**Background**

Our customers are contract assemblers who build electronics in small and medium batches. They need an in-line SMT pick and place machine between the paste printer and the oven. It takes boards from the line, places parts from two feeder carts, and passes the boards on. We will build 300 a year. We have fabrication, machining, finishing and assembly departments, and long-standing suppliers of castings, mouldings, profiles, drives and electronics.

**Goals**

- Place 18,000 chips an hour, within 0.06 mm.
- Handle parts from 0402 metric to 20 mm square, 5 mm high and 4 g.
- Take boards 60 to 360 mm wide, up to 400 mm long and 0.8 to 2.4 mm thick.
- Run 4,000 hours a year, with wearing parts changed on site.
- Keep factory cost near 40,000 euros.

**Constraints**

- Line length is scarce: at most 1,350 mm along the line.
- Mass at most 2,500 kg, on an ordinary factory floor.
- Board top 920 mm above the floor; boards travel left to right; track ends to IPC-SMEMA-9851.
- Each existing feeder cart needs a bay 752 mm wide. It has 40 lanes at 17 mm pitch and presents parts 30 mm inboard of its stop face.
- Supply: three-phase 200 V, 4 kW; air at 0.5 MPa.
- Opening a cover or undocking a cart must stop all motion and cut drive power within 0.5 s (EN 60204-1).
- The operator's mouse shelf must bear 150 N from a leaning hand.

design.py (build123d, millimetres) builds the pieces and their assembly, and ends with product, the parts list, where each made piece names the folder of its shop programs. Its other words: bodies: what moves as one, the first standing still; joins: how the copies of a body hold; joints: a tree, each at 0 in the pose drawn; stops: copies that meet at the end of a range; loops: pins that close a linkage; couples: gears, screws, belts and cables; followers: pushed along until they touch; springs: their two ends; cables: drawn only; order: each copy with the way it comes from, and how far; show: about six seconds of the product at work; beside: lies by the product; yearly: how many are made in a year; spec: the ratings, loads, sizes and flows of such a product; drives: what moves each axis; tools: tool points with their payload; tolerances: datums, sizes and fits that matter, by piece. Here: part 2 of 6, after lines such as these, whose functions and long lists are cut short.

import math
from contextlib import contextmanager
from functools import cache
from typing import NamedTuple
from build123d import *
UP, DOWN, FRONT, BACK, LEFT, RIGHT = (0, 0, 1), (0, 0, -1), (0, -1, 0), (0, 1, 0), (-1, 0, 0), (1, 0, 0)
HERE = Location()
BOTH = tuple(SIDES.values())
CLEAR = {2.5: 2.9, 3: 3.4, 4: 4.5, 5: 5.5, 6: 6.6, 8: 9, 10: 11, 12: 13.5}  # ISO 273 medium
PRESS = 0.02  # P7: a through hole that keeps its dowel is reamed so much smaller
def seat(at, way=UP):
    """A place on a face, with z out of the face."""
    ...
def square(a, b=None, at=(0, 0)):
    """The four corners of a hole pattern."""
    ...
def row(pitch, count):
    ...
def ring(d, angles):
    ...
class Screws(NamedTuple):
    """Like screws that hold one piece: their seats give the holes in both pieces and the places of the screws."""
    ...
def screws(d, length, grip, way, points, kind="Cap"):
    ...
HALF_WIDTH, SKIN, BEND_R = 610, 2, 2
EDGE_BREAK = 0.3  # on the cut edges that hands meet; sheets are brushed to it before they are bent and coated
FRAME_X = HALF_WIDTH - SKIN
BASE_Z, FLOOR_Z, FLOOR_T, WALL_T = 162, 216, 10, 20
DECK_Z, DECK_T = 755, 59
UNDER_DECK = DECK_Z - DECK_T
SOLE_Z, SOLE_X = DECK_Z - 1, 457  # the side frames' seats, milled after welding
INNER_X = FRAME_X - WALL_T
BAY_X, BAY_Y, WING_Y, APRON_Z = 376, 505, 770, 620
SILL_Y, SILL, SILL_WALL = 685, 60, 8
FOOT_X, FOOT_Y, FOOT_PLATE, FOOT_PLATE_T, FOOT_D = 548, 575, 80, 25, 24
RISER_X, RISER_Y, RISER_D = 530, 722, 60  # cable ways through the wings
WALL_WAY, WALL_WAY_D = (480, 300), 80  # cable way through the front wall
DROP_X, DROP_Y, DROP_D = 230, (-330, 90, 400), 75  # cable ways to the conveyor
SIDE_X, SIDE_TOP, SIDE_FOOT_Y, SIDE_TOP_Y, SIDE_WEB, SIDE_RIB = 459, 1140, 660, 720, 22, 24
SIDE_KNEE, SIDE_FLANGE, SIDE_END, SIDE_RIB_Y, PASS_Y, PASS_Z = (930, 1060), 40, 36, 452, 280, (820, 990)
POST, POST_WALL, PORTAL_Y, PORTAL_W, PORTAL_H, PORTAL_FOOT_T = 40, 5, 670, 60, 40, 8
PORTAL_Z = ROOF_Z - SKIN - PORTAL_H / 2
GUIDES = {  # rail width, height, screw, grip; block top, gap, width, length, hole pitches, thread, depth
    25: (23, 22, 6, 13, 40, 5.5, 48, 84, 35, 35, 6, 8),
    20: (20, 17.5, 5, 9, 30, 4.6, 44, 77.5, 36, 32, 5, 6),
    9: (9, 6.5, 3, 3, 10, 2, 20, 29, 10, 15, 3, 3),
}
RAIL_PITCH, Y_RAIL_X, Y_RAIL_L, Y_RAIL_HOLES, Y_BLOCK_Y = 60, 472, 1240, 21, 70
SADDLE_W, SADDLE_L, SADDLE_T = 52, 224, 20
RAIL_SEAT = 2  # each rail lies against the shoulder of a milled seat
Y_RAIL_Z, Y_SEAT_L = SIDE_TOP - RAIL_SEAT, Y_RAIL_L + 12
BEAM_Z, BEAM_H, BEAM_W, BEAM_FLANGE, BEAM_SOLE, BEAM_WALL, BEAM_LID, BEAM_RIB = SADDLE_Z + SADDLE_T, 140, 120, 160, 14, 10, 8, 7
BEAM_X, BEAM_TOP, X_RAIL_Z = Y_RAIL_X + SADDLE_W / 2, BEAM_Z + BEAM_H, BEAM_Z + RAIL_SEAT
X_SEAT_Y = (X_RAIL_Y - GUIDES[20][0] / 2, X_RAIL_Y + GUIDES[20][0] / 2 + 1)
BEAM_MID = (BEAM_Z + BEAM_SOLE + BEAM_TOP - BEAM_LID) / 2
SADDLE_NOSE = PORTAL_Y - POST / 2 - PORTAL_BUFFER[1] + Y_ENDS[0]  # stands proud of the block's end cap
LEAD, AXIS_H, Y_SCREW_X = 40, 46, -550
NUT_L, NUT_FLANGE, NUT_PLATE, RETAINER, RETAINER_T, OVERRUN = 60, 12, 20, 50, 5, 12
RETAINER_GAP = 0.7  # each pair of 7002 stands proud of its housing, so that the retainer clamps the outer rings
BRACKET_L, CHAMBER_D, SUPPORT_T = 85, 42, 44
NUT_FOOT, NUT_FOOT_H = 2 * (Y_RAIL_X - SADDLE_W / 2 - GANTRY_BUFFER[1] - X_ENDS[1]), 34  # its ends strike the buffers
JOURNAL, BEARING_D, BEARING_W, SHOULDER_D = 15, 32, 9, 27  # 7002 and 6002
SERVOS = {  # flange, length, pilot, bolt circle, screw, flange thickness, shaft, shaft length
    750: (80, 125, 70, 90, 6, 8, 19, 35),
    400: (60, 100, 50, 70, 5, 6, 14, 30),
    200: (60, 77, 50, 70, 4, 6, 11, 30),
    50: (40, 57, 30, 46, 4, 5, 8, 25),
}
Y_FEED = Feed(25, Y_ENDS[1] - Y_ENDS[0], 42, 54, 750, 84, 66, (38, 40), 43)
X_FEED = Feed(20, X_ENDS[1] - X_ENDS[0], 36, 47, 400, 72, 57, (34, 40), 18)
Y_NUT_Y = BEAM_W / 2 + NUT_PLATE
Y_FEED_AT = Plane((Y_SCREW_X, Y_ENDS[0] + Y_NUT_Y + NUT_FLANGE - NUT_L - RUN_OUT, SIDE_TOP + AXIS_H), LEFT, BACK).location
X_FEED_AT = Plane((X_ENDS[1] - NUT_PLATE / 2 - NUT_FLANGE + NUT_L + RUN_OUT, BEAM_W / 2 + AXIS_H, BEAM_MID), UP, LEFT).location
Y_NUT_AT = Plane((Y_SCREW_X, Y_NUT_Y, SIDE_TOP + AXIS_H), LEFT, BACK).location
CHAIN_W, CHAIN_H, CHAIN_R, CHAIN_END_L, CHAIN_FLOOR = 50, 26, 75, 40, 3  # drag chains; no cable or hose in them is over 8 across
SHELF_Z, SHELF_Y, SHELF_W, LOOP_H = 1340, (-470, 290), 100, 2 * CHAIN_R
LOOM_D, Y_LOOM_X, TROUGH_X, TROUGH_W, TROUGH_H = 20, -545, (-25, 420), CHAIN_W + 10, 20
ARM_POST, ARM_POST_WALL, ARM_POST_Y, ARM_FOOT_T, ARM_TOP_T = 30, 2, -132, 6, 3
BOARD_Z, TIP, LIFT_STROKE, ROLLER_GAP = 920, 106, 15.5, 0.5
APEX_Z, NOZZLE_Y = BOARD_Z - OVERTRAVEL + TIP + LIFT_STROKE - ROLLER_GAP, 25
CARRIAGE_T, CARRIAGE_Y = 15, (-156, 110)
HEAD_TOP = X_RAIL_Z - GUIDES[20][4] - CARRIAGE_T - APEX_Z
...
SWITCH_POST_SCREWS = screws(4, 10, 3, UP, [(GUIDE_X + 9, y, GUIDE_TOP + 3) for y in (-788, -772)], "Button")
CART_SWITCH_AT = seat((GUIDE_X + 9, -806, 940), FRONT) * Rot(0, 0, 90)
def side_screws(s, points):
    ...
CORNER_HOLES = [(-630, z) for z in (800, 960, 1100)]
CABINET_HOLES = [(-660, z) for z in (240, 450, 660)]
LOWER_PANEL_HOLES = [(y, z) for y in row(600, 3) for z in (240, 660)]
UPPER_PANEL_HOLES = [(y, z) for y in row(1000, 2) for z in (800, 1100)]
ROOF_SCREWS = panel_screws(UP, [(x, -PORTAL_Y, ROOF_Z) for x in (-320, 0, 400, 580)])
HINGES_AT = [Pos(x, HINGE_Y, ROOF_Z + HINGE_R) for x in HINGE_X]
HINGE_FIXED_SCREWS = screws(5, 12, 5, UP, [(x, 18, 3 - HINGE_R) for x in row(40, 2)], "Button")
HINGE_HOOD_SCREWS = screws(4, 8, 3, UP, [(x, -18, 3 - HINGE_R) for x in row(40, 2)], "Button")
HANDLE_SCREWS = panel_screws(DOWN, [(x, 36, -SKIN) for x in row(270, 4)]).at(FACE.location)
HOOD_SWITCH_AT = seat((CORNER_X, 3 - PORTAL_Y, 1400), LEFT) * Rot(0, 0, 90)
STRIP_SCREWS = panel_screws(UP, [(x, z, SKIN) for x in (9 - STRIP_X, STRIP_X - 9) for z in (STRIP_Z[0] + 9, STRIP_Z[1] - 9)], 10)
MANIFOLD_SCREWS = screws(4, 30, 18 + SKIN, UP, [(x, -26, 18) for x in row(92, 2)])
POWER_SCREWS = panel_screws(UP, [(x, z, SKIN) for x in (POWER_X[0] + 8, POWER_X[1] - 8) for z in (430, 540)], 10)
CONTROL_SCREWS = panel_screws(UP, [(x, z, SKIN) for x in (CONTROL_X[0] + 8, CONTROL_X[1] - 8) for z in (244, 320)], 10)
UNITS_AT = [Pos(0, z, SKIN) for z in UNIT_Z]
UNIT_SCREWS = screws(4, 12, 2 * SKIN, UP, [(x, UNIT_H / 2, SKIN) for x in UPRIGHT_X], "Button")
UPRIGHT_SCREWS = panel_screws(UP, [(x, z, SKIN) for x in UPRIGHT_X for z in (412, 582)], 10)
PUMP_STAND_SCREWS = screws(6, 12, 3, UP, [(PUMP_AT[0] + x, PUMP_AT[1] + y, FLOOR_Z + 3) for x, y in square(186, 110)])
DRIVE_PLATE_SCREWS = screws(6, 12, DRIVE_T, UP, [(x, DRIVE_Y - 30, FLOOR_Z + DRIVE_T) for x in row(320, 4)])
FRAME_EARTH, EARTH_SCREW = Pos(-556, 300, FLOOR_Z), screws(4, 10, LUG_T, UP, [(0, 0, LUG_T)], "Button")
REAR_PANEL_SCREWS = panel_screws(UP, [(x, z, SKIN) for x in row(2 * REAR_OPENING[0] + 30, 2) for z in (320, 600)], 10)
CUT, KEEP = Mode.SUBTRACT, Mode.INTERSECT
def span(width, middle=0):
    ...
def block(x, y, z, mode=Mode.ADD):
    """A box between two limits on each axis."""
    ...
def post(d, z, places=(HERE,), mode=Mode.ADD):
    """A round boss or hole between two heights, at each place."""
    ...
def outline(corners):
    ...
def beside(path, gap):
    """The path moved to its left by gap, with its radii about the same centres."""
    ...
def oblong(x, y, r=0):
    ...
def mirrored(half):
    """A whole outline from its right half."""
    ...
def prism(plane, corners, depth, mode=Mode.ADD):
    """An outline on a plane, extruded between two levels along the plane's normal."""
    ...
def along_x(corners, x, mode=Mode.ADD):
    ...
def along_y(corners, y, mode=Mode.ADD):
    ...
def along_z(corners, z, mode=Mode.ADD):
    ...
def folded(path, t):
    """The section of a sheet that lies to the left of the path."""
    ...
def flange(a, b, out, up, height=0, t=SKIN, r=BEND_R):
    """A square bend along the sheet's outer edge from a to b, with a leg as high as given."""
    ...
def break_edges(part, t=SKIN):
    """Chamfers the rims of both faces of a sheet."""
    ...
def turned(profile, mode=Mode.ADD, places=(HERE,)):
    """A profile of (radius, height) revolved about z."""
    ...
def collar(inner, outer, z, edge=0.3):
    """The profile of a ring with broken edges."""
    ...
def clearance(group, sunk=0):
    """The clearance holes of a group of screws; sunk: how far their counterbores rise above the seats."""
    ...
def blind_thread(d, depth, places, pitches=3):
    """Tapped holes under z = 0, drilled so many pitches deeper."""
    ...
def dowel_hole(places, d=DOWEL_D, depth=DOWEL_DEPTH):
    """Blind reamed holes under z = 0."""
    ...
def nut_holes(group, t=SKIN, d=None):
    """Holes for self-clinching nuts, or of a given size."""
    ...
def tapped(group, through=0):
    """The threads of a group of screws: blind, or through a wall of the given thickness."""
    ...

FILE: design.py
# ---------------------------------------------------------------- Base: a weldment of plate and tube
@cache
def make_deck():
    with BuildPart() as part:
        edge, notch = FRAME_X - 1, BAY_Y - WALL_T
        along_z(mirrored([(BAY_X, -notch, 5), (BAY_X, -WING_Y, 2), (edge, -WING_Y), (edge, WING_Y), (BAY_X, WING_Y, 2), (BAY_X, notch, 5)]), (UNDER_DECK, DECK_Z))
        for x, y in square(2 * RISER_X, 2 * (RISER_Y + RISER_D / 2)):
            along_z(oblong(span(RISER_D, x), span(2 * RISER_D, y), RISER_D / 2 - 5), (UNDER_DECK, DECK_Z), CUT)
        post(DROP_D, (UNDER_DECK, DECK_Z), [(x, y) for x in (-DROP_X, DROP_X) for y in DROP_Y], CUT)
        post(BUSH_D, (UNDER_DECK, DECK_Z), TABLE_POSTS, CUT)
        for s in (-1, 1):
            block((s * SOLE_X, s * FRAME_X), span(2 * WING_Y), (SOLE_Z, DECK_Z), CUT)
        post(FRAME_DOWEL[0] - PRESS, (-DECK_T, 0), [side * at for side in BOTH for at in FRAME_DOWELS], CUT)
        clearance(SIDE_FRAME_BOLTS.at(*BOTH))
        for group in (STAND_BOLTS.at(*STANDS_AT), WIDTH_BRACKET_SCREWS, TENSIONER_SCREWS, TABLE_CYLINDER_SCREWS):
            tapped(group)
        for group in (GUIDE_BOLTS.at(*GUIDES_AT), STOP_BOLTS.at(*STOPS_AT), MEMBER_POST_BOLTS.at(*MEMBER_POSTS_AT), FIXED_CAMERA_SCREWS.at(FIXED_CAMERA_AT)):
            tapped(group.at(*BOTH))
    return part.part


@cache
def make_side_wall(brushed=True):
    with BuildPart() as part:
        along_x(oblong((-SILL_Y, SILL_Y), (BASE_Z, UNDER_DECK)), (INNER_X, FRAME_X))
        for y in row(460, 2):
            along_x(oblong(span(360, y), (300, 600), 40), (INNER_X, FRAME_X), CUT)
        tapped(side_screws(1, LOWER_PANEL_HOLES + CABINET_HOLES + [(-y, z) for y, z in CABINET_HOLES]))
        if brushed:
            break_edges(part, WALL_T)
    return part.part


def end_wall():
    along_z(mirrored([(INNER_X, FLOOR_Z), (INNER_X, UNDER_DECK), (BAY_X - 6, UNDER_DECK), (BAY_X - 6, DECK_Z)]), (-WALL_T, 0))
    tapped(STRIP_SCREWS)
    tapped(MANIFOLD_SCREWS.at(*on_panel(MANIFOLDS)))


@cache
def make_front_wall():
    with BuildPart() as part:
        end_wall()
        left, right, top = CONTROL_X[0] + EAR, CONTROL_X[1] - EAR, POWER_Z[1] + 2
        along_z(oblong(*PUMP_OPENING, 10), (-WALL_T, 0), CUT)
        post(WALL_WAY_D, (-WALL_T, 0), [WALL_WAY], CUT)
        block((left, right), (FLOOR_Z, CONTROL_Z[1]), (-WALL_T, 0), CUT)
        block((left, POWER_X[1] - EAR), (POWER_Z[0] - 4, top), (-WALL_T, 0), CUT)
        block((UNIT_X[0] + EAR, UNIT_X[1] - EAR), (CONTROL_Z[1], top), (-WALL_T, 0), CUT)
        for group in (POWER_SCREWS, CONTROL_SCREWS, UPRIGHT_SCREWS, UNIT_SCREWS.at(*UNITS_AT)):
            tapped(group)
    return part.part


@cache
def make_rear_wall():
    with BuildPart() as part:
        end_wall()
        along_z(oblong(span(2 * REAR_OPENING[0]), (FLOOR_Z - 20, REAR_OPENING[1]), 6), (-WALL_T, 0), CUT)
        tapped(REAR_PANEL_SCREWS)
    return part.part


@cache
def make_floor_plate(brushed=True):
    with BuildPart() as part:
        block(span(2 * INNER_X), span(2 * (SILL_Y - SILL)), (FLOOR_Z - FLOOR_T, FLOOR_Z))
        post(FOOT_D + 8, (FLOOR_Z - FLOOR_T, FLOOR_Z), square(2 * FOOT_X, 2 * FOOT_Y), CUT)
        post(20, (FLOOR_Z - FLOOR_T, FLOOR_Z), [FLOOR_WAY], CUT)
        tapped(PUMP_STAND_SCREWS, FLOOR_T)
        tapped(DRIVE_PLATE_SCREWS, FLOOR_T)
        tapped(EARTH_SCREW.at(FRAME_EARTH), FLOOR_T)
        if brushed:
            chamfer(part.faces().sort_by(Axis.Z)[0].edges().filter_by(GeomType.CIRCLE), EDGE_BREAK)  # its rim is welded; the holes lie open underneath
    return part.part


def wear_screws(grip):
    return screws(6, grip + 8, grip, UP, [(x, y, grip) for x, y in WEAR_HOLES], "Button")


@cache
def make_sill():
    with BuildPart() as part:
        y, z = (-SILL_Y, SILL - SILL_Y), (BASE_Z, BASE_Z + SILL)
        along_x(oblong(y, z, SILL_WALL + 1), span(2 * INNER_X))
        along_x(oblong((y[0] + SILL_WALL, y[1] - SILL_WALL), (z[0] + SILL_WALL, z[1] - SILL_WALL), 1), span(2 * INNER_X), CUT)
        tapped(wear_screws(WEAR_PLATE[2]).at(*WEAR_PLATES_AT), SILL_WALL)
    return part.part


@cache
def make_apron():
    with BuildPart() as part:
        block(span(WALL_T), (-WING_Y, -BAY_Y), (APRON_Z, UNDER_DECK))
    return part.part


@cache
def make_foot_plate():
    with BuildPart() as part:
        block(span(FOOT_PLATE), span(FOOT_PLATE), (-FOOT_PLATE_T, 0))
        post(FOOT_D, (-FOOT_PLATE_T, 0), mode=CUT)
    return part.part


# ---------------------------------------------------------------- Side frames and portals
SIDE_OUTLINE = mirrored([(SIDE_FOOT_Y, SOLE_Z), (SIDE_FOOT_Y, SIDE_KNEE[0]), (SIDE_TOP_Y, SIDE_KNEE[1]), (SIDE_TOP_Y, SIDE_TOP)])
SIDE_DRAFT, POCKET_DRAFT = ((FRAME_X - SIDE_X) * math.tan(math.radians(angle)) for angle in (1.05, 1.5))


def drafted(corners, x, gaps, mode=Mode.ADD, floor_r=0):
    """A body between two copies of an outline across x, each drawn in by its gap. floor_r rounds the edges of the first."""
    rims = [beside(corners[-1:] + corners + corners[:1], gap)[1:-1] for gap in gaps]
    body = Solid.make_loft([(Plane.YZ.offset(at) * outline(rim)).outer_wire() for at, rim in zip(x, rims)], ruled=True)
    add(body.fillet(floor_r, body.faces().sort_by(Axis.X)[0].edges()) if floor_r else body, mode=mode)


def side_frame_casting(stock=0):
    """The left frame as cast: a web outside, and flanges and ribs that run inward. stock: what is milled off its sole and its top."""
    x, low, high, end = (-FRAME_X, -SIDE_X), DECK_Z + SIDE_FLANGE, SIDE_TOP - SIDE_FLANGE, SIDE_FOOT_Y - SIDE_END
    lift = {SOLE_Z: -stock - SIDE_DRAFT, SIDE_TOP: stock + SIDE_DRAFT}
    drafted([(y, z + lift.get(z, 0)) for y, z in SIDE_OUTLINE], x, (0, SIDE_DRAFT))
    drafted(oblong(span(2 * PASS_Y), PASS_Z, 24), x, (POCKET_DRAFT, 0), CUT)
    pockets = [oblong(span(2 * PASS_Y), (PASS_Z[1] + SIDE_RIB, high), 16)]
    inner = oblong((PASS_Y + SIDE_RIB, SIDE_RIB_Y), (low, high), 16)
    outer = [(SIDE_RIB_Y + SIDE_RIB, low), (end, low), (end, SIDE_KNEE[0] + 8), (SIDE_TOP_Y - SIDE_END, SIDE_KNEE[1] + 8), (SIDE_TOP_Y - SIDE_END, high), (SIDE_RIB_Y + SIDE_RIB, high)]
    pockets += [[(s * corner[0], corner[1], 16) for corner in pocket][::s] for s in (-1, 1) for pocket in (inner, outer)]
    for pocket in pockets:
        drafted(pocket, (SIDE_WEB - FRAME_X, -SIDE_X), (POCKET_DRAFT, 0), CUT, 5)


def pivot_screw(x, y, z):
    """The thread of a gas spring's shoulder screw in a face that looks toward the middle."""
    return Screws("Shoulder", 6, HOOD_CHEEK_T, 0, [seat((x, y, z), LEFT if x > 0 else RIGHT)])


@cache
def make_side_frame():
    with BuildPart() as part:
        side_frame_casting()
        block((-FRAME_X, -SIDE_X), span(2 * SIDE_TOP_Y), (SOLE_Z, SIDE_TOP), KEEP)
        along_z(oblong((-Y_RAIL_X - GUIDES[25][0] / 2, 10 - SIDE_X), span(Y_SEAT_L), 3), (Y_RAIL_Z, SIDE_TOP), CUT)
        for at, tight in zip(FRAME_DOWELS, (0, PRESS)):
            dowel_hole([at * Rot(180, 0, 0)], FRAME_DOWEL[0] - tight, FRAME_DOWEL[1] / 2 + 2)
        for group in (SIDE_FRAME_BOLTS, Y_RAIL_SCREWS.at(Y_RAIL_AT), PORTAL_BOLTS.at(PORTAL_FEET[0], BOTH[1] * PORTAL_FEET[1]), SHELF_SCREWS, SENSOR_SCREWS.at(*Y_LIMITS_AT)):
            tapped(group)
        tapped(bracket_bolts(Y_FEED).at(Y_FEED_AT))
        tapped(SUPPORT_BOLTS.at(Y_FEED_AT * support_at(Y_FEED)))
        tapped(side_screws(-1, UPPER_PANEL_HOLES + CORNER_HOLES + [(-y, z) for y, z in CORNER_HOLES]))
        for s in (-1, 1):
            tapped(pivot_screw(-SIDE_X, s * STRUT_FOOT[0], STRUT_FOOT[1]))
    return part.part


def box_tube(plane, u, v, length):
    prism(plane, oblong(u, v, 2 * POST_WALL), length)
    prism(plane, oblong((u[0] + POST_WALL, u[1] - POST_WALL), (v[0] + POST_WALL, v[1] - POST_WALL), POST_WALL), length, CUT)


@cache
def make_portal_foot():
    with BuildPart() as part:
        along_z(oblong(span(POST), span(84), 3), (0, PORTAL_FOOT_T))
        post(10, (0, PORTAL_FOOT_T), mode=CUT)  # vents the post
        clearance(PORTAL_BOLTS)
    return part.part


@cache
def make_portal_post():
    with BuildPart() as part:
        box_tube(Plane.XY, span(POST), span(POST), (PORTAL_FOOT_T, PORTAL_Z - PORTAL_H / 2 - SIDE_TOP))
        post(5, (-POST_WALL, 0), [seat((-POST / 2, 0, HOOD_REST[1] - SIDE_TOP), LEFT)], CUT)
        tapped(SENSOR_SCREWS.at(HOOD_SWITCH_AT).inside(PORTAL_FEET[1]), POST_WALL)
        clearance(PORTAL_BUFFER_SCREW)
    return part.part


@cache
def make_portal_beam():
    with BuildPart() as part:
        box_tube(Plane.YZ, span(PORTAL_W, -PORTAL_Y), span(PORTAL_H, PORTAL_Z), span(2 * (FRAME_X - 8)))
        tapped(ROOF_SCREWS, POST_WALL)
        tapped(HINGE_FIXED_SCREWS.at(*HINGES_AT), POST_WALL)
    return part.part


# ---------------------------------------------------------------- Gantry
def beam_section(stock=0):
    """The extrusion: a box on a wide sole, stiffened by a diamond of ribs. Gives its outline and its five voids. stock: what is milled off its sole and its inner wall."""
    half, sole, low, high = BEAM_W / 2, BEAM_Z + BEAM_SOLE, BEAM_Z + BEAM_SOLE, BEAM_TOP - BEAM_LID
    inner, rib = half - BEAM_WALL, BEAM_RIB / math.sqrt(2)
    rim = [(s * y, z) for s, wall in ((1, half + stock), (-1, half)) for y, z in [(BEAM_FLANGE / 2, BEAM_Z - stock), (BEAM_FLANGE / 2, sole), (wall, sole), (wall, BEAM_TOP)][::s]]
    voids = [[(0, low + rib, 4), (inner - rib, BEAM_MID, 4), (0, high - rib, 4), (rib - inner, BEAM_MID, 4)]]
    voids += [[(s * inner, z, 3), (s * rib, z, 3), (s * inner, BEAM_MID + math.copysign(rib, z - BEAM_MID), 3)] for s in (-1, 1) for z in (low, high)]
    return rim, voids


@cache
def make_beam():
    with BuildPart() as part:
        rim, voids = beam_section()
        along_x(rim, span(2 * BEAM_X))
        for void in voids:
            along_x(void, span(2 * BEAM_X), CUT)
        for s in (-1, 1):
            block(span(2 * BEAM_X), [s * y for y in X_SEAT_Y], (BEAM_Z, X_RAIL_Z), CUT)
        clearance(BEAM_BOLTS.at(*SADDLES_AT))
        post(DOWEL_D, (0, BEAM_SOLE), [at * BEAM_DOWEL for at in SADDLES_AT], CUT)
        tapped(X_RAIL_SCREWS.at(*X_RAILS_AT), BEAM_SOLE - RAIL_SEAT)
        tapped(SENSOR_SCREWS.at(*X_LIMITS_AT), BEAM_SOLE)
        for group in (Y_ARM_SCREWS, chain_screws(SKIN).at(BEAM_END_AT), TROUGH_SCREW, EARTH_SCREW.at(BEAM_EARTH)):
            tapped(group, BEAM_LID)
        for group in (bracket_bolts(X_FEED).at(X_FEED_AT), SUPPORT_BOLTS.at(X_FEED_AT * support_at(X_FEED)), Y_NUT_PLATE_SCREWS, SENSOR_SCREWS.at(GANTRY_SENSOR_AT)):
            tapped(group, BEAM_WALL)
    return part.part


@cache
def make_saddle():
    with BuildPart() as part:
        block(span(SADDLE_W), (-SADDLE_NOSE, SADDLE_L / 2), (0, SADDLE_T))
        clearance(Y_BLOCK_SCREWS, SADDLE_T)
        tapped(BEAM_BOLTS, SADDLE_T)
        post(DOWEL_D - PRESS, (-SADDLE_T, 0), [BEAM_DOWEL], CUT)
        blind_thread(8, 14, [GANTRY_BUFFER_AT])
        blind_thread(8, 14, X_BUFFERS_AT, pitches=2)
    return part.part


@cache
def make_y_nut_plate():
    with BuildPart() as part:
        outer, inner, low = Y_SCREW_X - 32, -BEAM_X - 4, SIDE_TOP + AXIS_H - 28
        shelf, top, end = BEAM_Z + BEAM_SOLE + 10, BEAM_TOP - 14, -431
        along_y([(outer, low, 6), (Y_SCREW_X + 32, low, 6), (inner, SIDE_TOP + AXIS_H, 10), (inner, shelf, 8), (end, shelf, 4), (end, top, 4), (inner, top, 10), (outer, shelf, 10)], (BEAM_W / 2, Y_NUT_Y))
        post(Y_FEED.nut_d, (-NUT_PLATE, 0), [Y_NUT_AT], CUT)
        tapped(nut_screws(Y_FEED).at(Y_NUT_AT), NUT_PLATE)
        clearance(Y_NUT_PLATE_SCREWS)
    return part.part


@cache
def make_x_nut_plate():
    with BuildPart() as part:
        (_, y, z), foot = X_NUT_AT.position, HEAD_TOP + CARRIAGE_T
        along_y(mirrored([(NUT_FOOT / 2, foot), (NUT_FOOT / 2, foot + NUT_FOOT_H), (23, foot + NUT_FOOT_H, 12), (NUT_PLATE / 2, foot + 60, 12), (NUT_PLATE / 2, z + 30)]), span(48, y))
        along_y(oblong(span(22), (foot + 8, foot + 40), 7), span(48, y), CUT)
        for x in row(88, 2):
            along_y(oblong(span(28, x), (foot + 6, foot + NUT_FOOT_H - 6), 7), span(48, y), CUT)
        post(X_FEED.nut_d, (-NUT_PLATE, 0), [X_NUT_AT], CUT)
        tapped(nut_screws(X_FEED).at(X_NUT_AT), NUT_PLATE)
        tapped(X_NUT_PLATE_SCREWS)
    return part.part


def motor_bracket(feed):
    """Holds the fixed bearings at one end and the servo at the other, with the coupling between them."""
    size, _, pilot, *_ = SERVOS[feed.watts]
    top = size / 2 + 2
    block(span(feed.width), (-AXIS_H, top), (-BRACKET_L, -RETAINER_GAP))
    post(BEARING_D, (-2 * BEARING_W, 0), mode=CUT)
    post(SHOULDER_D, (-BRACKET_L, 0), mode=CUT)
    post(CHAMBER_D, (-BRACKET_L, -2 * BEARING_W - 6), mode=CUT)
    post(pilot, (-BRACKET_L, 4 - BRACKET_L), mode=CUT)
    along_y(oblong(span(38), (-73, -31), 7), (0, top), CUT)  # lets a key reach the coupling
    clearance(bracket_bolts(feed), size)
    tapped(RETAINER_SCREWS)
    tapped(feed_servo_screws(feed).at(Pos(0, 0, -BRACKET_L)))


def feed_servo_screws(feed):
    return servo_screws(feed.watts, 20)


@cache
def make_y_motor_bracket():
    with BuildPart() as part:
        motor_bracket(Y_FEED)
    return part.part


@cache
def make_x_motor_bracket():
    with BuildPart() as part:
        motor_bracket(X_FEED)
    return part.part


@cache
def make_screw_support():
    with BuildPart() as part:
        along_z(mirrored([(45, -AXIS_H), (45, 18 - AXIS_H), (25, 18 - AXIS_H, 6.5), (25, 26)]), (-SUPPORT_T, 0))
        post(BEARING_D, (-BEARING_W - 1, 0), mode=CUT)
        post(SHOULDER_D, (-SUPPORT_T, 0), mode=CUT)
        clearance(SUPPORT_BOLTS)
        tapped(RETAINER_SCREWS)
    return part.part


@cache
def make_retainer():
    with BuildPart() as part:
        along_z(oblong(span(RETAINER), span(RETAINER), 5), (0, RETAINER_T))
        post(SHOULDER_D, (0, RETAINER_T), mode=CUT)
        clearance(RETAINER_SCREWS)
    return part.part


@cache
def make_carriage():
    with BuildPart() as part:
        z = (HEAD_TOP, HEAD_TOP + CARRIAGE_T)
        along_z(oblong(span(2 * (HEAD_X + CHEEK_T)), CARRIAGE_Y), z)
        along_z(oblong(span(130), span(26, -NOZZLE_Y), 9), z, CUT)
        for x in row(114, 2):
            along_z(oblong(span(36, x), (46, 98), 9), z, CUT)
        post(DOWEL_D, (0, CARRIAGE_T), HEAD_DOWELS, CUT)
        tapped(EARTH_SCREW.at(CARRIAGE_EARTH), CARRIAGE_T)
        clearance(X_BLOCK_SCREWS, CARRIAGE_T)
        clearance(HEAD_SCREWS)
        clearance(X_NUT_PLATE_SCREWS)
        tapped(X_ARM_SCREWS, CARRIAGE_T)
    return part.part


@cache
def make_cable_shelf():
    with BuildPart() as part:
        x = 2 - FRAME_X
        along_y(folded([(x + SHELF_W, SHELF_Z + CHAIN_H), (x + SHELF_W, SHELF_Z, 2), (x, SHELF_Z, 4), (x, SIDE_TOP, 4), (x + 20, SIDE_TOP)], SKIN), SHELF_Y)
        clearance(SHELF_SCREWS)
        nut_holes(chain_screws().at(SHELF_END_AT))
        post(10, (SHELF_Z - SIDE_TOP - 10, SHELF_Z), SHELF_SCREWS.seats, CUT)  # for the driver
    return part.part


@cache
def make_y_cable_arm():
    with BuildPart() as part:
        x, top = -BEAM_X + 8, SHELF_Z + LOOP_H
        along_y(folded([(4 - FRAME_X, top - 3), (x, top - 3, 3), (x, BEAM_TOP, 6), (x + 36, BEAM_TOP)], 3), span(80))
        clearance(Y_ARM_SCREWS)
        nut_holes(chain_screws().at(Y_ARM_END_AT), 3)
    return part.part


@cache
def make_arm_foot():
    with BuildPart() as part:
        z = (HEAD_TOP + CARRIAGE_T, HEAD_TOP + CARRIAGE_T + ARM_FOOT_T)
        along_z(oblong(span(70), span(38, ARM_POST_Y), 3), z)
        post(16, z, [(0, ARM_POST_Y)], CUT)  # vents the post
        clearance(X_ARM_SCREWS)
    return part.part


@cache
def make_arm_post():
    with BuildPart() as part:
        z = (HEAD_TOP + CARRIAGE_T + ARM_FOOT_T, ARM_TOP - ARM_TOP_T)
        for wall, mode in ((0, Mode.ADD), (ARM_POST_WALL, CUT)):
            along_z(oblong(span(ARM_POST - 2 * wall), span(ARM_POST - 2 * wall, ARM_POST_Y), 2 * ARM_POST_WALL - wall), z, mode)
    return part.part


@cache
def make_x_cable_arm():
    with BuildPart() as part:
        along_z(oblong(span(CHAIN_END_L), (ARM_POST_Y - 19, CHAIN_W / 2 + 2 - NOZZLE_Y), 3), (ARM_TOP - ARM_TOP_T, ARM_TOP))
        nut_holes(chain_screws().at(X_ARM_END_AT), ARM_TOP_T)
    return part.part


@cache
def make_chain_trough():
    with BuildPart() as part:
        y, top = TROUGH_W / 2, BEAM_TOP + TROUGH_H
        along_x(folded([(-y, top), (-y, BEAM_TOP, 4), (y, BEAM_TOP, 4), (y, top)], SKIN), TROUGH_X)
        clearance(chain_screws(SKIN).at(BEAM_END_AT))
        clearance(TROUGH_SCREW)
    return part.part

# ---------------------------------------------------------------- Head
def on_cone(s, w):
    """Radius and height on the main shaft's axis of a point s along a spindle and w outside it."""
    tilt = math.radians(TILT)
    return s * math.sin(tilt) + w * math.cos(tilt), s * math.cos(tilt) - w * math.sin(tilt)


def tooth_flank(teeth):
    """Radius and half angle at five places up the flank of an involute tooth of 20 degrees."""
    pitch, angle = MODULE * teeth / 2, math.radians(20)
    flank = []
    for rise in (-1.25, -0.55, 0, 0.5, 1):
        radius = pitch + rise * MODULE
        roll = math.acos(min(pitch * math.cos(angle) / radius, 1))
        flank.append((radius, (math.pi * MODULE - BACKLASH) / (4 * pitch) + math.tan(angle) - angle - math.tan(roll) + roll))
    return flank


def toothed(teeth, flank):
    return [(r * math.cos(a), r * math.sin(a)) for k in range(teeth) for r, half in [(r, -h) for r, h in flank] + flank[::-1] for a in [2 * math.pi * k / teeth + half]]


def bevel_teeth(teeth, cone, z, turn=0):
    """Straight bevel teeth between two heights, with their apex at the origin."""
    back, reach = teeth / math.cos(cone), MODULE * teeth / 2 / math.sin(cone)
    flank = [(math.tan(cone + math.atan((r - MODULE * back / 2) / reach)), half / math.cos(cone)) for r, half in tooth_flank(back)[::2]]
    add(Rot(0, 0, turn) * Solid.make_loft([Wire.make_polygon([(x * h, y * h, h) for x, y in toothed(teeth, flank)]) for h in z], ruled=True))


@cache
def make_head_cheek():
    with BuildPart() as part:
        x = span(CHEEK_T, HEAD_X + CHEEK_T / 2)
        along_x([(CAMERA_Y, HEAD_TOP), (CAMERA_Y, 8), (-24, 8, 20), (28, -70, 6), (LIFT_Y, -70), (LIFT_Y, 10, 20), (108, 92, 6), (108, HEAD_TOP)], x)
        along_x(oblong((-126, -36), (30, 92), 12), x, CUT)
        along_x([(36, 96, 6), (36, 26, 6), (83, 96, 6)], x, CUT)
        clearance(BLOCK_SCREWS[1].at(AXIS))
        for d, at in zip((DOWEL_D, DIAMOND_D), BLOCK_DOWELS[1]):
            post(d, (0, CHEEK_T), [AXIS * at], CUT)
        dowel_hole(HEAD_DOWELS[1:])
        for group in (HEAD_SCREWS, LIFT_PLATE_SCREWS, CAMERA_PLATE_SCREWS):
            tapped(group._replace(seats=[place for place in group.seats if place.position.X > 0]))
    return part.part


def motor_slots(watts, at, way):
    """Outlines of the slots for a head motor's pilot and screws; way: outward, along its belt."""
    _, _, pilot, circle, d, *_ = SERVOS[watts]
    holes = [(pilot + 0.2, (0, 0))] + [(CLEAR[d], hole) for hole in ring(circle, (45, 135, 225, 315))]
    return [oblong(*[(at[k] + hole[k] - w / 2 + way[k] * BELT_TAKE_UP[0], at[k] + hole[k] + w / 2 + way[k] * BELT_TAKE_UP[1]) for k in (0, 1)], w / 2) for w, hole in holes]


TURRET_SLOTS, SPIN_SLOTS = motor_slots(200, (0, INDEX_CENTRES), (0, 1)), motor_slots(50, (BELT_CENTRES, 0), (1, 0))
BLOCK_OUTLINE = [(-RECESS_X, BLOCK_Y[0]), (HEAD_X, BLOCK_Y[0]), (HEAD_X, BLOCK_Y[1]), (TONGUE_X, BLOCK_Y[1], 7), (TONGUE_X, TONGUE_Y[1], 4), (-TONGUE_X, TONGUE_Y[1], 4),
                 (-TONGUE_X, BLOCK_Y[1], 7), (-HEAD_X, BLOCK_Y[1]), (-HEAD_X, RECESS_Y), (-RECESS_X, RECESS_Y, 7)]


@cache
def make_head_block():
    with BuildPart() as part:
        along_z(BLOCK_OUTLINE, BLOCK_Z)
        along_z([(RECESS_X, -40), (100, -40), (100, RECESS_Y), (RECESS_X, RECESS_Y, 7)], (BLOCK_Z[0], BLOCK_Z[1] - WING_T), CUT)
        along_z(mirrored([(TONGUE_X, TONGUE_Y[0], 7), (TONGUE_X, BLOCK_Y[1]), (60, BLOCK_Y[1]), (60, 120)]), (BLOCK_Z[0] + WING_T, BLOCK_Z[1]), CUT)
        for slot in TURRET_SLOTS + SPIN_SLOTS:
            along_z(slot, BLOCK_Z, CUT)
        post(BEARING_D, (BLOCK_Z[0], BLOCK_Z[1] - 4), mode=CUT)
        post(SHOULDER_D, BLOCK_Z, mode=CUT)
        for group in (*BLOCK_SCREWS, RETAINER_SCREWS.at(HEAD_RETAINER_AT)):
            tapped(group)
        dowel_hole(BLOCK_DOWELS[0] + BLOCK_DOWELS[1])
    return part.part


@cache
def make_main_shaft():
    with BuildPart() as part:
        r, (neck, end), nut = JOURNAL / 2, SHAFT_FLANGE_Z, BLOCK_Z[0] - 11
        flange_r = SHAFT_FLANGE_D / 2 - 0.01
        turned([(SHAFT_BORE / 2, SHAFT_TOP), (5.5, SHAFT_TOP), (6, SHAFT_TOP + 0.5), (6, nut), (r - 0.8, nut), (r, nut + 0.8), (r, SUN_Z[1]), (8.8, SUN_Z[1]), (8.8, neck), (flange_r, neck), (flange_r, end - 0.5), (flange_r - 0.5, end), (SHAFT_BORE / 2, end)])
        turned(oblong((SHAFT_FLANGE_D / 2 - GLAND[1], SHAFT_FLANGE_D), span(GLAND[0], SHAFT_SEAL_Z)), CUT)
        block((SHAFT_FLAT, r), span(JOURNAL), (SHAFT_TOP, SHAFT_TOP + SHAFT_FLAT_L), CUT)  # for the pulley's set screw
        post(8, (SHAFT_TOP, SHAFT_TOP + 10), mode=CUT)  # M8 for the rotary fitting
        tapped(TURRET_SCREWS, end - neck)
    return part.part


@cache
def make_spin_sleeve():
    with BuildPart() as part:
        top, (seat_z, end), r, hub, land = SPIN_TOP, SUN_Z, SPIN_D / 2, SUN_BORE / 2 + 0.02, SCISSOR_BORE / 2 - 0.02
        turned([(12, top), (r - 0.5, top), (r, top + 0.5), (r, top + PULLEY_L), (15, top + PULLEY_L), (15, 3), (11, 3), (11, 28), (17, 28), (17, seat_z), (land, seat_z), (land, SUN_SPLIT),
                (hub, SUN_SPLIT), (hub, end - 0.3), (hub - 0.3, end), (12, end), (12, end - 5), (9.3, end - 5), (9.3, top + 5), (12, top + 5)])
    return part.part


def spacer(length, sizes=SPACER, stock=0):
    """stock: what is ground off each face."""
    turned(collar(*sizes, (-stock, length + stock), 0.2 + stock))


SPACERS = {"Short": SPIN_TOP - BLOCK_Z[1] + 4, "Bearing": BLOCK_Z[1] - 4 - TOP_BEARING_Z - 2 * BEARING_W, "Long": SUN_Z[1] - SPIN_TOP - 10}


@cache
def make_short_spacer():
    with BuildPart() as part:
        spacer(SPACERS["Short"])
    return part.part


@cache
def make_bearing_spacer(stock=0):  # ground to one length with the outer spacer, so that the pair of 7002 keeps its preload
    with BuildPart() as part:
        spacer(SPACERS["Bearing"], stock=stock)
    return part.part


@cache
def make_long_spacer():
    with BuildPart() as part:
        spacer(SPACERS["Long"])
    return part.part


@cache
def make_outer_spacer(stock=0):
    with BuildPart() as part:
        spacer(SPACERS["Bearing"], OUTER_SPACER, stock)
    return part.part


def sun_half(z, s, bore):
    """s: the way that the springs turn this half."""
    bevel_teeth(SUN_TEETH, SUN_CONE, z, s * SCISSOR)
    post(bore, z, mode=CUT)
    with Locations(*[at * Pos(0, -s / 2, 0) for at in SUN_SPRINGS]):
        Box(SUN_SPRING_D + 0.2, SUN_SPRING_L + 1, SUN_SPRING_D + 0.1, mode=CUT)


@cache
def make_sun_gear(bore=SUN_BORE):
    with BuildPart() as part:
        sun_half((SUN_SPLIT, SUN_Z[1]), -1, bore)
    return part.part


@cache
def make_scissor_gear(bore=SCISSOR_BORE):
    with BuildPart() as part:
        sun_half((SUN_Z[0] + SCISSOR_PLAY, SUN_SPLIT), 1, bore)
    return part.part


def coil(d, wire, length):
    post(d, (0, length))
    post(d - 2 * wire, (0, length), mode=CUT)


@cache
def make_scissor_spring():
    with BuildPart() as part:
        coil(SUN_SPRING_D, SUN_SPRING_WIRE, SUN_SPRING_L)
    return part.part


@cache
def make_spin_pinion(bore=PINION_BORE):
    with BuildPart() as part:
        bevel_teeth(PINION_TEETH, PINION_CONE, PINION_Z)
        post(PINION_D, PINION_Z, mode=KEEP)  # passes through the turret's bore
        turned([(0, PINION_Z[1]), (SLEEVE_LAND / 2, PINION_Z[1]), (SLEEVE_LAND / 2 - 0.1, PINION_HUB_Z), (0, PINION_HUB_Z)])
        post(bore, (PINION_Z[0], PINION_HUB_Z), mode=CUT)
    return part.part


def turret_profile():
    (top, low), dish, seat_z = TURRET_S, SHAFT_FLANGE_Z[0] + 1, SHAFT_FLANGE_Z[1]
    diagonal, plenum = math.sqrt(2), PLENUM_D / 2
    rim = [(top, TURRET_RIM - 1), (top + 1, TURRET_RIM), (LOCK_Z - 7, TURRET_RIM), (LOCK_Z - 3, LOCK_BOSS), (LOCK_Z + 3, LOCK_BOSS), (LOCK_Z + 7, TURRET_RIM), (low - 1, TURRET_RIM), (low, TURRET_RIM - 1)]
    return [(3.5, seat_z), (SHAFT_FLANGE_D / 2, seat_z), (SHAFT_FLANGE_D / 2, dish + 0.5), (SHAFT_FLANGE_D / 2 + 0.5, dish), (top * diagonal - dish, dish), *[on_cone(*corner) for corner in rim],
            (low * diagonal - TURRET_FACE, TURRET_FACE), (plenum, TURRET_FACE), (plenum, PLENUM_Z), (32, PLENUM_Z), (32, WELL_Z), (3.5, WELL_Z)]


VALVES, AIR_WAY_Z = ring(VALVE_CIRCLE, range(0, 360, 360 // NOZZLES)), 46


@cache
def make_turret(groove=True):
    with BuildPart() as part:
        turned(turret_profile())
        post(CARTRIDGE_SEAT, (TURRET_S[0] - 2, TURRET_S[1] + 2), STATIONS, CUT)
        post(3, (-6, 0), LOCK_SEATS, CUT)
        post(5, (PLENUM_Z - 7.5, PLENUM_Z), VALVES, CUT)
        turned([(0, PLENUM_Z), (2.1, PLENUM_Z), (2.1, AIR_WAY_Z), (0, AIR_WAY_Z - 1.26)], CUT, [Pos(*at) for at in VALVES])  # air ways into the spindle bores
        if groove:
            turned(oblong((COVER_SEAL / 2, COVER_SEAL / 2 + GLAND[0]), (TURRET_FACE - GLAND[1], TURRET_FACE)), CUT)
        clearance(TURRET_SCREWS)
    return part.part


@cache
def make_plenum_cover():
    with BuildPart() as part:
        post(COVER_D, (TURRET_FACE, TURRET_FACE + SKIN))
        post(VALVE_NECK + 0.2, (TURRET_FACE, TURRET_FACE + SKIN), VALVES, CUT)
    return part.part


@cache
def make_spindle_sleeve():
    """Carries the pinion, both bearings and the spline nut. The room between its gap seal and the nut's seal feeds the spindle over the whole stroke."""
    with BuildPart() as part:
        top, seat_r, r, shoulder = SPRING_Z[0] + LIFT_STROKE, PINION_BORE / 2 + 0.015, SLEEVE_D / 2 + 0.002, TURRET_S[1] + SLEEVE_FLANGE
        nut_r, nut_z, well, seal = SPLINE_NUT[0] / 2, SLEEVE_END - SPLINE_NUT[1], SPRING_D / 2 + 0.15, SPINDLE_D / 2 + 0.025
        turned([(well, top), (seat_r - 0.3, top), (seat_r, top + 0.3), (seat_r, PINION_HUB_Z + 0.2), (r - 0.3, PINION_HUB_Z + 0.2), (r, PINION_HUB_Z + 0.5), (r, shoulder), (SLEEVE_LAND / 2, shoulder),
                (SLEEVE_LAND / 2, SLEEVE_END), (nut_r + 0.3, SLEEVE_END), (nut_r, SLEEVE_END - 0.3), (nut_r, nut_z), (3, nut_z), (3, CHAMBER_Z), (seal, CHAMBER_Z), (seal, SPRING_Z[1]), (well, SPRING_Z[1])])
        turned(oblong((r, SLINGER_D / 2), SLINGER_Z))
        turned(oblong((r - 0.5, r + 1), span(2, PORT_Z)), CUT)
        post(1.5, (-6, 6), [seat((0, 0, PORT_Z), RIGHT)], CUT)
    return part.part


@cache
def make_port_ring():
    """Spaces the outer rings, takes the set screw that holds the cartridge, and leads the vacuum to the sleeve through a gap seal."""
    with BuildPart() as part:
        (top, low), r, bore, relief = PORT_RING_Z, CARTRIDGE_D / 2 - 0.015, SLEEVE_D / 2 + 0.025, 6.2
        turned([(relief, top), (r - 0.3, top), (r, top + 0.3), (r, low - 0.3), (r - 0.3, low), (relief, low), (relief, low - 0.5), (bore, low - 0.5), (bore, top + 0.5), (relief, top + 0.5)])
        for width, z in ((2, PORT_Z), (3.2, LOCK_Z)):
            turned(oblong((CARTRIDGE_D / 2 - 0.5, r + 1), span(width, z)), CUT)
        post(1.5, (-8, 8), [seat((0, 0, PORT_Z), BACK)], CUT)
    return part.part


@cache
def make_spindle_cap():
    with BuildPart() as part:
        top, neck = SPINDLE_TOP, SPRING_Z[0]
        turned([(0, top), (3.45, top), (3.75, top + 0.3), (3.75, neck), (0.98, neck), (0.98, neck + 4.2), (0.68, neck + 4.5), (0, neck + 4.5)])
    return part.part


@cache
def make_spindle_spring():
    with BuildPart() as part:
        coil(SPRING_D, SPRING_WIRE, SPRING_Z[1] - SPRING_Z[0])
    return part.part


@cache
def make_lift_plate():
    with BuildPart() as part:
        along_y(oblong(span(2 * (HEAD_X + CHEEK_T)), LIFT_Z, 3), (LIFT_Y, LIFT_Y + LIFT_T))
        along_y(oblong((-46, -31), (LIFT_Z[0] + 12, LIFT_Z[1] - 12), 7), (LIFT_Y, LIFT_Y + LIFT_T), CUT)
        clearance(FIDUCIAL_SCREWS.at(FIDUCIAL_AT))
        post(SERVOS[50][2], (0, LIFT_T), [LIFT_MOTOR_AT], CUT)
        post(3, (0, LIFT_T), LIFT_STOPS, CUT)
        clearance(LIFT_PLATE_SCREWS)
        tapped(servo_screws(50, 12).at(LIFT_MOTOR_AT), LIFT_T)
        tapped(LIFT_RAIL_SCREWS.at(LIFT_RAIL_AT), LIFT_T)
        tapped(SENSOR_SCREWS.at(LIFT_SENSOR_AT), LIFT_T)
    return part.part


RACK_GAPS = [LIFT_PINION_Z + k * math.pi * MODULE for k in range(-3, 10)]


@cache
def make_lift_rack(teeth=True):
    with BuildPart() as part:
        y, slope, half = (RACK_Y - RACK_T, RACK_Y), math.tan(math.radians(20)), math.pi * MODULE / 4 + BACKLASH / 4
        block((-12, RACK_X + MODULE), y, RACK_Z)
        for z in RACK_GAPS * teeth:
            along_y([(RACK_X + rise, z + s * (half + rise * slope)) for s, rise in ((-1, MODULE), (-1, -1.25 * MODULE), (1, -1.25 * MODULE), (1, MODULE))], y, CUT)
        post(5, (0, RACK_T), [seat((0, RACK_Y, ROLLER_Z), FRONT)], CUT)
        clearance(RACK_SCREWS, RACK_T)
    return part.part


@cache
def make_lift_pinion(teeth=True):
    with BuildPart() as part:
        face = (LIFT_Y + LIFT_T - RACK_Y, LIFT_Y + LIFT_T - RACK_Y + RACK_T)
        if teeth:
            along_z(toothed(LIFT_TEETH, tooth_flank(LIFT_TEETH)), face)
        else:
            post(MODULE * (LIFT_TEETH + 2), face)
        post(13.6, (10, face[0]))
        post(8, (10, face[1]), mode=CUT)
        post(3, (0, 8), [seat((0, 0, 13.5), RIGHT)], CUT)
    return part.part


@cache
def make_roller_arm():
    with BuildPart() as part:
        end = RACK_Y + 1.5
        turned([(0, 0), (2.215, 0), (2.515, 0.3), (2.515, RACK_T), (2.8, RACK_T), (2.8, end - 9), (2, end - 3), (1.5, end - 3), (1.5, end - 0.3), (1.2, end), (0, end)])
    return part.part


@cache
def make_camera_plate():
    with BuildPart() as part:
        x, y = HEAD_X + CHEEK_T, (CAMERA_Y - CAMERA_T, CAMERA_Y)
        along_y([(-x, HEAD_TOP), (-x, 8), (-20, 8, 6), (-20, -52, 4), (20, -52, 4), (20, 8, 6), (x, 8), (x, HEAD_TOP)], y)
        for group in (CAMERA_PLATE_SCREWS, CAMERA_SCREWS.at(PART_CAMERA_AT), MIRROR_SCREWS):
            clearance(group)
        post(12.2, (-CAMERA_T, 0), SERVO_PLUGS["power"] + SERVO_PLUGS["encoder"], CUT)
        post(18, (0, CAMERA_T), [seat((x, CAMERA_Y, z), FRONT) for x, z in HEAD_WAYS], CUT)
        tapped(BLOW_ARM_SCREWS, CAMERA_T)
        tapped(EJECTOR_SCREWS.at(EJECTOR_AT), CAMERA_T)
        post(4.2, (-CAMERA_T, 0), [HEAD_BOARD_AT * Pos(*at) for at in HEAD_BOARD_HOLES], CUT)
    return part.part


MIRROR_AT = Pos(0, CAMERA_Y + CAMERA / 2, 0) * Rot(-45, 0, 0)


def mirror_block_section():
    rise = CAMERA / 2 - 2 * math.sqrt(2)
    return [(CAMERA_Y, -18), (CAMERA_Y + rise + 14, -18), (CAMERA_Y + rise + 14, -14), (CAMERA_Y + 2, rise - 2), (CAMERA_Y, rise - 2)]


@cache
def make_mirror_block():
    with BuildPart() as part:
        along_x(mirror_block_section(), span(28))
        tapped(MIRROR_SCREWS)
    return part.part


@cache
def make_blow_arm():
    with BuildPart() as part:
        t, y = BLOW_ARM_T, CAMERA_Y - CAMERA_T - BLOW_ARM_T
        knee, end = (tuple((BLOW_AT * Pos(0, along, 0)).position)[1:] for along in (-18, 9))
        along_x(folded([(y, -22), (y, knee[1], 2 * t), (*knee, t), end], t), span(22))
        post(6.2, (0, t), [BLOW_AT], CUT)
        clearance(BLOW_ARM_SCREWS)
    return part.part


def bare_board(size, holes):
    along_z(oblong(span(size[0]), span(size[1])), (0, 1.6))
    post(3.2, (0, 1.6), holes, CUT)


@cache
def make_head_board():
    with BuildPart() as part:
        bare_board(HEAD_BOARD, HEAD_BOARD_HOLES)
    return part.part


@cache
def make_io_board():
    with BuildPart() as part:
        bare_board(IO_BOARD, IO_BOARD_HOLES)
    return part.part


# ---------------------------------------------------------------- Conveyor and support table
IDLERS_AT = [seat((x, -RAIL_Y, PULLEY_Z), BACK) for _, x in STAGES]


@cache
def make_conveyor_rail(stock=0):
    """stock: what is milled off its top edge, which sets the height of the board."""
    with BuildPart() as part:
        y, (near, far) = (-RAIL_Y - RAIL_T, -RAIL_Y), span(CLAMP_BODY + 4, CLAMP_X)
        along_y(mirrored([(near, RAIL_WAIST), (near, CLAMP_Z[0]), (far, CLAMP_Z[0]), (far, RAIL_LOW), (RAIL_X, RAIL_LOW), (RAIL_X, BOARD_Z + stock)]), y)
        for x in (-CLAMP_X, CLAMP_X):
            along_y(oblong(span(ARM_W + 4, x), CLAMP_WINDOW, 1), y, CUT)
        if not stock:
            post(CLAMP_BUSH[0], (CLAMP_Z[0], BOARD_Z), CLAMP_GUIDES, CUT)
            for s in (-1, 1):
                along_z([(s * LEAD_IN_X, -RAIL_Y), (s * RAIL_X, -RAIL_Y - LEAD_IN), (s * RAIL_X, -RAIL_Y)], (BOARD_Z - LEAD_IN_H, BOARD_Z), CUT)
            chamfer([edge for edge in part.edges() if abs(edge.center().X) > RAIL_X - EDGE_BREAK], EDGE_BREAK)
        for at in BOARD_SENSORS_AT:
            along_y(oblong(span(8, at.position.X), span(10, BOARD_Z), 1), y, CUT)  # the sensor sees the board's edge through it
        post(22.2, (0, RAIL_T), BELT_MOTORS_AT, CUT)
        post(5, (-RAIL_T, 0), IDLERS_AT, CUT)
        clearance(BELT_MOTOR_SCREWS.at(*BELT_MOTORS_AT))
        tapped(LIP_SCREWS)
        for group in (RAIL_SCREWS, BELT_GUIDE_SCREWS.at(*BELT_GUIDES_AT), CLAMP_SCREWS.at(*CLAMPS_AT), SENSOR_PLATE_SCREWS.at(*SENSOR_PLATES_AT), SENSOR_SCREWS.at(*BOARD_SENSORS_AT), STOPPER_SCREWS.at(STOPPER_AT)):
            tapped(group, RAIL_T)
    return part.part


@cache
def make_top_lip():
    with BuildPart() as part:
        along_z(mirrored([(RAIL_X, -RAIL_Y - RAIL_T), (RAIL_X, BLADE_T - BLADE_Y - LEAD_IN), (LEAD_IN_X, BLADE_T - BLADE_Y)]), (BOARD_Z, BOARD_Z + LIP_T))
        clearance(LIP_SCREWS)
    return part.part


def belt_guide(stage):
    block(span(abs(stage[1] - stage[0]) - PULLEY_D - 12), span(12), (0, 3))
    clearance(BELT_GUIDE_SCREWS)


@cache
def make_end_belt_guide():
    with BuildPart() as part:
        belt_guide(STAGES[0])
    return part.part


@cache
def make_middle_belt_guide():
    with BuildPart() as part:
        belt_guide(STAGES[1])
    return part.part


def belt_pulley(bore, end):
    r = PULLEY_D / 2
    turned([(bore / 2, 0.3), (r, 0.3), (r, 3.7), (r + 0.5, 3.7), (r + 0.5, 4.7), (7, 4.7), (7, end - 0.3), (6.7, end), (bore / 2, end)])


@cache
def make_drive_pulley():
    with BuildPart() as part:
        belt_pulley(5, 12)
        post(3, (0, 8), [seat((0, 0, 8.5), RIGHT)], CUT)
    return part.part


@cache
def make_idler():
    with BuildPart() as part:
        belt_pulley(6.1, 5.8)
    return part.part


@cache
def make_clamp_arm():
    with BuildPart() as part:
        along_z(oblong(span(ARM_W), (-CLAMP_Y - 10, -BLADE_Y)), (ARM_Z, ARM_Z + ARM_T))
        post(CLAMP_PIN[0] - PRESS, (ARM_Z, ARM_Z + ARM_T), [(0, CLAMP_GUIDES[0][1])], CUT)
        clearance(ARM_SCREWS)
        tapped(BLADE_SCREWS)
    return part.part


@cache
def make_clamp_blade():
    with BuildPart() as part:
        top, (near, far), end = BOARD_Z - CLAMP_STROKE, span(ARM_W, CLAMP_X), CLAMP_X + 22
        low = top - BLADE_H
        along_y(mirrored([(near, low, 3), (near, ARM_Z), (far, ARM_Z), (far, low, 3), (end, low), (end, top, 2)]), (-BLADE_Y, BLADE_T - BLADE_Y))
        clearance(BLADE_SCREWS.at(*ARMS_AT))
    return part.part


@cache
def make_sensor_plate():
    with BuildPart() as part:
        along_z(oblong(span(94), (-62, 8), 3), (0, SKIN))
        post(5, (0, SKIN), [(x, -52) for x in row(60, 2)], CUT)  # for cable ties
        clearance(SENSOR_PLATE_SCREWS)
    return part.part


def stand_top():
    return [(64, 884), (34, 884, 6), (34, STAND_TOP), (-30, STAND_TOP), (-30, 884, 6), (-66, 884)]


@cache
def make_conveyor_stand():
    with BuildPart() as part:
        y, foot = span(STAND_T), DECK_Z + 16
        along_y([(-90, foot), (-90, DECK_Z), (-48, DECK_Z), (-48, 838, 5), (-12, 838, 5), (-12, DECK_Z), (90, DECK_Z), (90, foot), (64, foot), *stand_top(), (-66, foot)], y)
        post(ROD_D, y, [seat((ROD_AT[0], 0, ROD_AT[1]), BACK)], CUT)
        post(STAND_SEAT, y, [seat((WIDTH_SCREW_AT[0], 0, WIDTH_SCREW_AT[1]), BACK)], CUT)
        post(6, (ROD_AT[1], 884), [(ROD_AT[0], 0)], CUT)
        post(CLEAR[5], y, [seat((x, 0, z), BACK) for x, z in STAND_HOLES], CUT)
        clearance(STAND_BOLTS)
        tapped(SENSOR_SCREWS.at(WIDTH_SENSOR_AT))
    return part.part


@cache
def make_conveyor_slider():
    with BuildPart() as part:
        y, screw = span(STAND_T), seat((WIDTH_SCREW_AT[0], 0, WIDTH_SCREW_AT[1]), BACK)
        along_y([(-66, 828), (64, 828), *stand_top()], y)
        post(BUSH_D, y, [seat((ROD_AT[0], 0, ROD_AT[1]), BACK)], CUT)
        post(22, y, [screw], CUT)
        post(4, y, [screw * Pos(*at) for at in WIDTH_NUT_HOLES], CUT)
        post(CLEAR[5], y, [seat((x, 0, z), BACK) for x, z in STAND_HOLES], CUT)
    return part.part


@cache
def make_width_bracket():
    with BuildPart() as part:
        x, _, z = WIDTH_MOTOR_AT.position
        along_x(folded([(WIDTH_MOTOR_Y - 5, z + 32), (WIDTH_MOTOR_Y - 5, DECK_Z, 10), (WIDTH_MOTOR_Y + 44, DECK_Z)], 5), span(66, x))
        post(38.4, (0, 5), [WIDTH_MOTOR_AT], CUT)
        tapped(WIDTH_MOTOR_SCREWS.at(WIDTH_MOTOR_AT), 5)
        clearance(WIDTH_BRACKET_SCREWS)
    return part.part


@cache
def make_tensioner_bracket():
    with BuildPart() as part:
        top = TENSIONER_Z + TENSIONER_TRAVEL
        along_x(folded([(TENSIONER_Y, top + 10), (TENSIONER_Y, DECK_Z, 10), (TENSIONER_Y + 42, DECK_Z)], 5), span(40, TENSIONER_X))
        along_y(oblong(span(CLEAR[6], TENSIONER_X), (TENSIONER_Z - 6, top + CLEAR[6] / 2), CLEAR[6] / 2), (TENSIONER_Y, TENSIONER_Y + 5), CUT)
        clearance(TENSIONER_SCREWS)
    return part.part


@cache
def make_support_table():
    with BuildPart() as part:
        along_z(oblong(span(TABLE[0]), span(TABLE[1]), 8), (TABLE_Z, TABLE_Z + TABLE[2]))
        clearance(TABLE_SCREWS)
    return part.part


@cache
def make_table_post():
    with BuildPart() as part:
        turned([(0, -150), (ROD_D / 2 - 1, -150), (ROD_D / 2, -149), (ROD_D / 2, 0), (0, 0)])
        blind_thread(8, 12, [HERE])
    return part.part


@cache
def make_reject_bin():
    with BuildPart() as part:
        t, half = 1, BIN / 2 - 2
        block(span(2 * half), span(2 * half, -BIN / 2), (0, t))
        for turn in range(0, 360, 90):
            place = Pos(0, -BIN / 2) * Rot(0, 0, turn)
            a, b = ((place * Pos(half, y, 0)).position for y in span(2 * half - 1))
            flange(a, b, ring(2, [turn])[0] + (0,), UP, 44, t, t)
        post(10, (-2, 2), [seat((STAND_HOLES[1][0] - 13, 0, STAND_HOLES[1][1] - 866), FRONT)], CUT)  # clears the head of a rail screw
    return part.part


# ---------------------------------------------------------------- Cart docks
@cache
def make_cart_guide():
    with BuildPart() as part:
        along_z(mirrored([(GUIDE_W / 2 - GUIDE_TAPER[0], -GUIDE_NOSE), (GUIDE_W / 2, GUIDE_TAPER[1] - GUIDE_NOSE), (GUIDE_W / 2, -BAY_Y)]), (DECK_Z, GUIDE_TOP))
        block(span(GUIDE_W), (-GUIDE_NOSE, 2 - WING_Y), (DECK_Z, CORNER_LOW + 4), CUT)
        clearance(GUIDE_BOLTS, GUIDE_TOP - DECK_Z)
        tapped(SWITCH_POST_SCREWS.inside(GUIDES_AT[1]))
        chamfer([edge for edge in part.edges() if edge.center().Y < CABINET_Y], EDGE_BREAK)
    return part.part

@cache
def make_cart_stop():
    with BuildPart() as part:
        block(span(STOP_W), (-BAY_Y, DOCK_DEPTH - BAY_Y), (DECK_Z, STOP_TOP))
        clearance(STOP_BOLTS, STOP_TOP - DECK_Z)
        tapped(CART_CLAMP_SCREWS.at(CART_CLAMP_AT))
    return part.part


@cache
def make_member_post():
    with BuildPart() as part:
        block(span(25), (MEMBER_T - BAY_Y, DOCK_DEPTH - BAY_Y), (DECK_Z, MEMBER_Z[1] - 3 * MEMBER_T))
        clearance(MEMBER_POST_BOLTS, 30)
        tapped(MEMBER_SCREWS)
    return part.part


@cache
def make_cross_member(brushed=True):
    with BuildPart() as part:
        along_x(folded([(70 - BAY_Y, MEMBER_Z[1]), (-BAY_Y, MEMBER_Z[1], 2 * MEMBER_T), (-BAY_Y, MEMBER_Z[0])], MEMBER_T), span(2 * MEMBER_X))
        clearance(MEMBER_SCREWS.at(*MEMBER_POSTS_AT))
        if brushed:
            break_edges(part, MEMBER_T)
    return part.part


@cache
def make_wear_plate():
    with BuildPart() as part:
        along_z(oblong(span(WEAR_PLATE[0]), span(WEAR_PLATE[1]), 1), (0, WEAR_PLATE[2]))
        post(CLEAR[6], (0, WEAR_PLATE[2]), WEAR_HOLES, CUT)
    return part.part


def floor_guide(s):
    t, top, face = 6, BASE_Z + SILL + 6, -SILL_Y - WEAR_PLATE[2] - 6
    x = sorted(s * at for at in span(40, FLOOR_GUIDE_X))
    along_x(folded([(-SILL_Y + 10, top), (face, top, 2 * t), (face, BASE_Z + 4)], t), x)
    block((s * (FLOOR_GUIDE_X - 20), s * (BAY_X - 2)), (-SILL_Y + 10, SILL - SILL_Y), (top - t, top))
    clearance(wear_screws(2 * t).at(WEAR_PLATES_AT[1 + s]))


@cache
def make_left_floor_guide():
    with BuildPart() as part:
        floor_guide(-1)
    return part.part


@cache
def make_right_floor_guide():
    with BuildPart() as part:
        floor_guide(1)
    return part.part


@cache
def make_switch_post():
    with BuildPart() as part:
        x, y, z = CART_SWITCH_AT.position
        along_x(folded([(y, z + 18), (y, GUIDE_TOP, 6), (y + 44, GUIDE_TOP)], 3), span(20, x))
        clearance(SWITCH_POST_SCREWS)
        tapped(SENSOR_SCREWS.at(CART_SWITCH_AT), 3)
    return part.part


# ---------------------------------------------------------------- Covers
def on_face(at, depth=0):
    return FACE.location * Pos(*at, -depth)


@cache
def make_hood(brushed=True):
    with BuildPart() as part:
        along_x(folded(HOOD_PATH, SKIN), span(2 * HOOD_X))
        prism(FACE, oblong(span(WINDOW[0], WINDOW_AT[0]), span(WINDOW[1], WINDOW_AT[1]), WINDOW_R), (-SKIN, 0), CUT)
        prism(FACE, oblong(span(SCREEN[0], SCREEN_AT[0]), span(SCREEN[1], SCREEN_AT[1]), 2), (-SKIN, 0), CUT)
        clearance(HANDLE_SCREWS)
        nut_holes(HINGE_HOOD_SCREWS.at(*HINGES_AT))
        if brushed:
            break_edges(part)
    return part.part
